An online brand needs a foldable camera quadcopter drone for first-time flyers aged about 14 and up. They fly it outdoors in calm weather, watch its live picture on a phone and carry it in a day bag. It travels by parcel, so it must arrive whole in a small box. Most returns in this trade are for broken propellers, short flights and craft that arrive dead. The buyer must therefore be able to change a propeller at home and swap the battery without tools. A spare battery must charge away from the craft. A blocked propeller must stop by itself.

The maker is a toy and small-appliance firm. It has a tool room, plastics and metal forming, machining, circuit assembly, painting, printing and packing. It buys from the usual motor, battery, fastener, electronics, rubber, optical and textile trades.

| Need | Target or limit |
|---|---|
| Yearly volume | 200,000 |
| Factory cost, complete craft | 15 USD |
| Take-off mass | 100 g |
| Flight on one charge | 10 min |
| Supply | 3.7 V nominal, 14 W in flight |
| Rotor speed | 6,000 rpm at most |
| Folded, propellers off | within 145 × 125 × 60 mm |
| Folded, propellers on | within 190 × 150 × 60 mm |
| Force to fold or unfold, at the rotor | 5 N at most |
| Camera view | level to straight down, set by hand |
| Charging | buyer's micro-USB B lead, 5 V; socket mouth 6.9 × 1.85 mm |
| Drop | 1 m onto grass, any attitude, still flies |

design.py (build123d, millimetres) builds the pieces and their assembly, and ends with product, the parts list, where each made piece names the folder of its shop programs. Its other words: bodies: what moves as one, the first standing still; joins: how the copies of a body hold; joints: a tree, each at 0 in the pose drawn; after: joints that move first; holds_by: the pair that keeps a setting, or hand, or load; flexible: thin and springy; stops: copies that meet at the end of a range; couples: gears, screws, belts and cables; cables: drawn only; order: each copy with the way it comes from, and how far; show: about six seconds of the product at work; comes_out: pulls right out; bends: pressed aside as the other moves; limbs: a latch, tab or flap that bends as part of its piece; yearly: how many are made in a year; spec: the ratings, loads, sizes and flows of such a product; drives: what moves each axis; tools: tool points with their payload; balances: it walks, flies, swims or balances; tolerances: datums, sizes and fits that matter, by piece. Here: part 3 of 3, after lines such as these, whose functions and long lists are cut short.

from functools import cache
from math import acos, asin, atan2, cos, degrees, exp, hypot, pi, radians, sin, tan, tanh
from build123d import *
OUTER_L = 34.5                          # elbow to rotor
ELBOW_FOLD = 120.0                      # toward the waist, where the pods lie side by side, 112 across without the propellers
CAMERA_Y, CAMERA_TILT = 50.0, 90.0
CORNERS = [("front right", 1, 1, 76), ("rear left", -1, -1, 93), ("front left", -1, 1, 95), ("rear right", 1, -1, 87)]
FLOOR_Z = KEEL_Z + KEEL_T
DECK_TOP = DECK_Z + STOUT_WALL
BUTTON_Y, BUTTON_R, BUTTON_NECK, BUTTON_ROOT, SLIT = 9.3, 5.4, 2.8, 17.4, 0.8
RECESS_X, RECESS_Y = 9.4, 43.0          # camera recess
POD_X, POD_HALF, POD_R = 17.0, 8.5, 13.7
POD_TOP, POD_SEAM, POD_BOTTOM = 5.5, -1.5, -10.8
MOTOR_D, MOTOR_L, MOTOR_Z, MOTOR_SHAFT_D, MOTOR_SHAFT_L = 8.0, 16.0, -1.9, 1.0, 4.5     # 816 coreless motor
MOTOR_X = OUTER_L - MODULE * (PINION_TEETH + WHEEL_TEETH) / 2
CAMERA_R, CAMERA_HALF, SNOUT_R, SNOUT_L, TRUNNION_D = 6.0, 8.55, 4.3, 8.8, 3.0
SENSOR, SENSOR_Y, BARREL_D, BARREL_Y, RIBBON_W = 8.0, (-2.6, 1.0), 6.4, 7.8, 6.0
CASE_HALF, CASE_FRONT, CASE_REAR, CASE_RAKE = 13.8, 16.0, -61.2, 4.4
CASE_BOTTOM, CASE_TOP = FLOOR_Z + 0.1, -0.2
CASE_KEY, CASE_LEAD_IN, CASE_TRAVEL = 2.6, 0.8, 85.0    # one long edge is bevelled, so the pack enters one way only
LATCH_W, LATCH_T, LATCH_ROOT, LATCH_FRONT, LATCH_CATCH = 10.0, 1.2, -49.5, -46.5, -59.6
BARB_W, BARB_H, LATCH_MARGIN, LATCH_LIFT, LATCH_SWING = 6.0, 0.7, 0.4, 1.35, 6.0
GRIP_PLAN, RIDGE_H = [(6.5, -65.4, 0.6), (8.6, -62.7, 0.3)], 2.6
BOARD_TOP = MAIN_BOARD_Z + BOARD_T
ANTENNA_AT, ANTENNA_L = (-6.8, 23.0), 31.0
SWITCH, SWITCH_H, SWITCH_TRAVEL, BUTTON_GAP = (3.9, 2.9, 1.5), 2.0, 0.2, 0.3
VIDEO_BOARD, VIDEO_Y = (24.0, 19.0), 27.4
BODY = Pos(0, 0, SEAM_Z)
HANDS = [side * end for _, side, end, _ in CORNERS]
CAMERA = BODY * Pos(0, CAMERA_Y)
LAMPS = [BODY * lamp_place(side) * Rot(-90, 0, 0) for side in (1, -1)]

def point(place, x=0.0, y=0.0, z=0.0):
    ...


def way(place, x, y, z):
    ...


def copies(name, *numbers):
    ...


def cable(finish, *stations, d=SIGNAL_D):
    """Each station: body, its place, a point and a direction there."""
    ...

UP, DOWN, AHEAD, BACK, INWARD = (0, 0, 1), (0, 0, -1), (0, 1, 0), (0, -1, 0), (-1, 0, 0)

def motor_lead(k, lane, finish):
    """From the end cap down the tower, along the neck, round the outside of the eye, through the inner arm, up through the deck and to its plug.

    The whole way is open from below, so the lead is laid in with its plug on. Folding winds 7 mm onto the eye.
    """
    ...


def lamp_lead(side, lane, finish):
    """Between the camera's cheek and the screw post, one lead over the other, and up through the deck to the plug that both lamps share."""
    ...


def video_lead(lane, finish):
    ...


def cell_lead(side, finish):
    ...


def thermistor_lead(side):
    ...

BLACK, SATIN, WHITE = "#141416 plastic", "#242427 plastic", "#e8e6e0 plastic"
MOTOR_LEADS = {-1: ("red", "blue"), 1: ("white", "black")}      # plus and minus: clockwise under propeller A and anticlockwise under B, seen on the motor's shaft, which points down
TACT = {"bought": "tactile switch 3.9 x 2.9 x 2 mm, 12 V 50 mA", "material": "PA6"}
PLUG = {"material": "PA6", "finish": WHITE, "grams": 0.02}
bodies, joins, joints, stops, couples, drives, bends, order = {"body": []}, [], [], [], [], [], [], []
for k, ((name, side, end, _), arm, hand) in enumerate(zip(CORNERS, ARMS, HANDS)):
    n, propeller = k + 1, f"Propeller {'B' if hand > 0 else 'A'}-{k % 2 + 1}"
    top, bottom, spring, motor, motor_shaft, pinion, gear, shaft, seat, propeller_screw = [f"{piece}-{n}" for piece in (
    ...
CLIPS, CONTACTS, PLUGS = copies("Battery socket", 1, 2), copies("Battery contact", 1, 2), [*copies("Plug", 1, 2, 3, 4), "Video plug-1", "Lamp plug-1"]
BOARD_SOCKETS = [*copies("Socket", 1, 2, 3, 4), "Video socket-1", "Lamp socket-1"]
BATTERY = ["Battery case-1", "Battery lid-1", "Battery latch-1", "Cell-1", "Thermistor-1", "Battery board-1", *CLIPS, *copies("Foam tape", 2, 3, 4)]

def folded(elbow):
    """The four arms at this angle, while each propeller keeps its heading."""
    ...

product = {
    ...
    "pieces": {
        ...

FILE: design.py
        "Video socket": {**PLUG, "bought": "Molex Pico-EZmate socket, 3 ways, 1.2 mm pitch, 2 A"}, "Video plug": {**PLUG, "bought": "Molex Pico-EZmate plug, 3 ways, 1.2 mm pitch, 2 A"},
        "Lamp socket": {**PLUG, "bought": "Molex Pico-EZmate socket, 4 ways, 1.2 mm pitch, 2 A"}, "Lamp plug": {**PLUG, "bought": "Molex Pico-EZmate plug, 4 ways, 1.2 mm pitch, 2 A"},
        "Lamp": {"bought": "LED 3", "finish": "clear"}, "Friction ring": {"bought": "ORING 3x1", "material": "rubber NBR"},
        "Barometer": {"bought": "barometric pressure sensor BMP280, 2.5 x 2 x 0.95 mm, 3 V", "material": "steel", "finish": "steel", "grams": 0.01},
        "Power switch": {**TACT, "finish": "steel", "grams": 0.04}, "Switch plunger": {**TACT, "finish": BLACK, "grams": 0.01}},
    "bodies": {**bodies, "camera": [*copies("Camera shell", 1, 2), "Camera module-1", *copies("Friction ring", 1, 2)], "battery": BATTERY, "plunger": ["Switch plunger-1"]},
    "joins": [
        *joins, ["Nose trim-1", "Top cover-1", "glue"], ["Camera shell-1", "Camera shell-2", "glue"], ["Lamp-1", "Lamp lens-1", "glue"], ["Lamp-2", "Lamp lens-2", "glue"],
        *[[copy, "Main board-1", "solder"] for copy in (*CONTACTS, *BOARD_SOCKETS, "Power switch-1", "Barometer-1")], *[[copy, "Battery board-1", "solder"] for copy in CLIPS],
        *[[plug, socket, "press"] for plug, socket in zip(PLUGS, BOARD_SOCKETS)],
        ["Barometer foam-1", "Top cover-1", "glue"],        # open cells; its adhesive is on top, and its bare face lies on the sensor's port
        *[[copy, "Main body-1", "glue"] for copy in copies("Lamp lens", 1, 2)],
        ["Foam tape-1", "Bottom shell-1", "glue"], ["Wi-Fi module-1", "Foam tape-1", "glue"], *[[copy, "Battery case-1", "glue"] for copy in copies("Foam tape", 2, 3, 4)],
        ["Cell-1", "Foam tape-2", "glue"], ["Thermistor-1", "Cell-1", "glue"], ["Battery latch-1", "Battery case-1", "glue"],
        ["Battery lid-1", "Battery case-1", "weld"]],       # ultrasonic; the ridge that melts away is left off
    "joints": [
        *joints,
        {"name": "camera tilt", "type": "hinge", "on": "body", "moves": "camera", "at": point(CAMERA), "axis": [-1, 0, 0], "range": [0, CAMERA_TILT], "holds_by": ["Friction ring-1", "Main body-1"]},
        {"name": "battery", "type": "slide", "on": "body", "moves": "battery", "at": point(BODY, 0, CASE_FRONT, CASE_BOTTOM), "axis": BACK, "range": [0, CASE_TRAVEL], "comes_out": True,
         "after": {"latch": LATCH_SWING}, "holds_by": ["Battery latch-1", "Bottom shell-1"]},
        {"name": "switch", "type": "slide", "on": "body", "moves": "plunger", "at": point(BODY, 0, BUTTON_Y, BOARD_TOP), "axis": DOWN, "range": [0, SWITCH_TRAVEL]}],
    "limbs": [{"name": "latch", "of": "Battery latch-1", "box": [[-10, -67, -RIDGE_H - 0.4], [10, LATCH_ROOT - 0.5, 2]], "at": point(BODY, 0, LATCH_ROOT - 0.5, CASE_BOTTOM + LATCH_T / 2),
               "axis": [-1, 0, 0], "range": [0, LATCH_SWING]}],
    "stops": [*stops, {"joint": "camera tilt", "at": 0, "between": ["Camera shell-1", "Main body-1"]},
              {"joint": "camera tilt", "at": CAMERA_TILT, "between": ["Camera shell-2", "Bottom shell-1"]}, {"joint": "battery", "at": 0, "between": ["Battery case-1", "Bottom shell-1"]}],
    "couples": couples,
    "bends": [*bends, *[[clip, contact] for clip, contact in zip(CLIPS, CONTACTS)]],
    "drives": drives,
    "tools": [{"on": "Camera module-1", "at": point(CAMERA, 0, BARREL_Y), "payload_kg": 0}],
    "balances": True,
    # The gear centres: the motor's seat, from the pod's seam and the lower bush seat
    "tolerances": {"Outer arm top": {"datums": [[OUTER_L + POD_R - 0.5, 0, POD_SEAM], [OUTER_L, 0, POD_SEAM + 1.5]],
                                     "features": [{"at": [MOTOR_X, 0, MOTOR_Z + MOTOR_L - 1], "size": [-0.07, 0.07], "position": 0.14}]}},
    # Rails: cell 3.7 V 0.7 Ah -> protection on the battery board -> two socket clips on two blade contacts -> VBAT, 4 A in hover and 8.3 A at most.
    # The thermistor on the cell lets it charge from 3 to 44 C, and a red lamp burns while it does.
    # VBAT -> four motors, each on a low-side MOSFET with a flyback diode and a 20 milliohm shunt, by two leads round the elbow.
    # Pin 1 of every motor socket is VBAT and takes the red or the white lead; pin 2 goes to the MOSFET and takes the blue or the black one.
    # A blocked motor would draw 4.5 A: the controller reads each shunt through an amplifier, holds the motor to 2 A, and stops all four if one stays at that limit for 0.2 s at low duty.
    # VBAT -> power latch (button and controller) -> Wi-Fi module 0.25 A, two lamps 10 mA each, and the 3.0 V regulator.
    # 3.0 V, 40 mA -> controller, six-axis inertial sensor, barometer, radio and the four shunt amplifiers, all on the main board.
    # The Wi-Fi module sends the phone's commands to the controller on its third lead. The stop key is on the handset; the controller then cuts the four gates.
    # The white wire is the radio's quarter-wave antenna, and ends free. The Wi-Fi module's own antenna is left off
    # Motors, lamps and the Wi-Fi module come with their keyed plugs on, which pass through the deck's windows: two ways for a motor, three for the module, four for the pair of lamps.
    "cables": [
        *[motor_lead(k, side * pole, f"{colour} plastic") for k, (_, side, _, _) in enumerate(CORNERS) for pole, colour in zip((1, -1), MOTOR_LEADS[HANDS[k]])],
        *[lamp_lead(side, lane, f"{colour} plastic") for side in (1, -1) for lane, colour in ((1, "red"), (-1, "black"))],
        cable("white plastic", ("body", BODY, (*ANTENNA_AT, BOARD_TOP), UP), ("body", BODY, (ANTENNA_AT[0], ANTENNA_AT[1] + 2, BOARD_TOP + 2), AHEAD),
              ("body", BODY, (ANTENNA_AT[0], ANTENNA_AT[1] + ANTENNA_L - 1.5, DECK_TOP + 1), AHEAD)),
        video_lead(1, "red plastic"), video_lead(0, "black plastic"), video_lead(-1, "yellow plastic"), cell_lead(1, "red plastic"), cell_lead(-1, "black plastic"),
        thermistor_lead(1), thermistor_lead(-1),
        cable("orange plastic", ("camera", CAMERA, (0, SENSOR_Y[0], 0), BACK), ("camera", CAMERA, (0, -CAMERA_R, 0), BACK), ("body", BODY, (0, RECESS_Y - 9, 0), BACK),
              ("body", BODY, (0, RECESS_Y - 11.5, -2.5), DOWN), ("body", BODY, (0, RECESS_Y - 8, -5), AHEAD), ("body", BODY, (0, RECESS_Y - 3, -7.6), DOWN), ("body", BODY, (0, VIDEO_Y + 9, FLOOR_Z + 2.4), BACK), d=0.2)],
    "order": [
        *order,
        {"group": "camera", "steps": [{"put": ["Camera shell-2"]}, {"put": ["Camera module-1"], "from": UP, "travel": 12}, {"put": ["Camera shell-1"], "from": UP, "travel": 12},
                                      {"put": ["Friction ring-1"], "from": [1, 0, 0], "travel": 5}, {"put": ["Friction ring-2"], "from": [-1, 0, 0], "travel": 5}]},
        *[{"group": f"lamp {n}", "steps": [{"put": [f"Lamp lens-{n}"]}, {"put": [f"Lamp-{n}"], "from": way(lamp, *DOWN), "travel": 8}]} for n, lamp in enumerate(LAMPS, 1)],
        {"group": "flight controller", "steps": [{"put": ["Main board-1"]}, {"put": ["Power switch-1", "Switch plunger-1", "Barometer-1", *BOARD_SOCKETS], "from": UP, "travel": 8},
                                                 {"put": CONTACTS, "from": DOWN, "travel": 6}]},
        # The camera's flat cable is latched into the Wi-Fi module while the belly lies open; the friction rings keep the camera between its cheeks.
        {"group": "belly", "steps": [{"put": ["Bottom shell-1"]}, {"put": ["Foam tape-1"], "from": UP, "travel": 22}, {"put": ["Wi-Fi module-1"], "from": UP, "travel": 22},
                                     {"put": ["@camera"], "from": UP, "travel": 15}]},
        {"group": "cover", "steps": [{"put": ["Top cover-1"]}, {"put": ["Nose trim-1"], "from": UP, "travel": 10}, {"put": ["Barometer foam-1"], "from": DOWN, "travel": 8}]},
        {"group": "charger", "steps": [{"put": ["Battery board-1"]}, {"put": CLIPS, "from": UP, "travel": 6}]},
        {"group": "battery", "steps": [{"put": ["Battery case-1"]}, {"put": ["Battery latch-1"], "from": DOWN, "travel": 6}, {"put": copies("Foam tape", 2, 3, 4), "from": UP, "travel": 14},
                                       {"put": ["Cell-1"], "from": UP, "travel": 14}, {"put": ["Thermistor-1"], "from": UP, "travel": 6}, {"put": ["@charger"], "from": UP, "travel": 12},
                                       {"put": ["Battery lid-1"], "from": UP, "travel": 6}]},
        # The main body lies on its back until eight screws in the arms have closed the airframe.
        {"put": ["Main body-1"]},
        {"put": [f"@{name} pod" for name, *_ in CORNERS], "from": DOWN, "travel": 12},
        {"put": copies("Detent spring", 1, 2, 3, 4), "from": DOWN, "travel": 12},
        {"put": ["@lamp 1", "@lamp 2"], "from": DOWN, "travel": 12},
        {"put": ["@belly"], "from": DOWN, "travel": 30},
        {"put": [*copies("Elbow screw", 1, 2, 3, 4), *copies("Arm screw", 1, 2, 3, 4)], "from": DOWN, "travel": 20},
        {"put": ["@flight controller"], "from": UP, "travel": 16},
        {"put": copies("Board screw", 1, 2, 3), "from": UP, "travel": 12},
        {"put": PLUGS, "from": UP, "travel": 8},
        {"put": ["@cover"], "from": UP, "travel": 12},
        {"put": copies("Body screw", *range(1, 7)), "from": DOWN, "travel": 26},
        {"put": [*copies("Propeller A", 1, 2), *copies("Propeller B", 1, 2)], "from": UP, "travel": 12},
        {"put": copies("Propeller screw", 1, 2, 3, 4), "from": UP, "travel": 10},
        {"put": ["@battery"], "from": BACK, "travel": CASE_TRAVEL + 1}],
    "show": [
        {"move": {"switch": SWITCH_TRAVEL}, "seconds": 0.2}, {"move": {"switch": 0}, "light": True, "seconds": 0.5},
        {"move": {**folded(0), "camera tilt": CAMERA_TILT}, "seconds": 2.6, "steady": True},
        {"move": {**folded(ELBOW_FOLD), "camera tilt": 0}, "seconds": 1.4}, {"move": folded(0), "seconds": 1.2}],
    "spec": {"grams": 100, "volts": 3.7, "watts": 14, "run_hours": 0.17, "use": "toy, outdoor", "rpm": 6000},
}
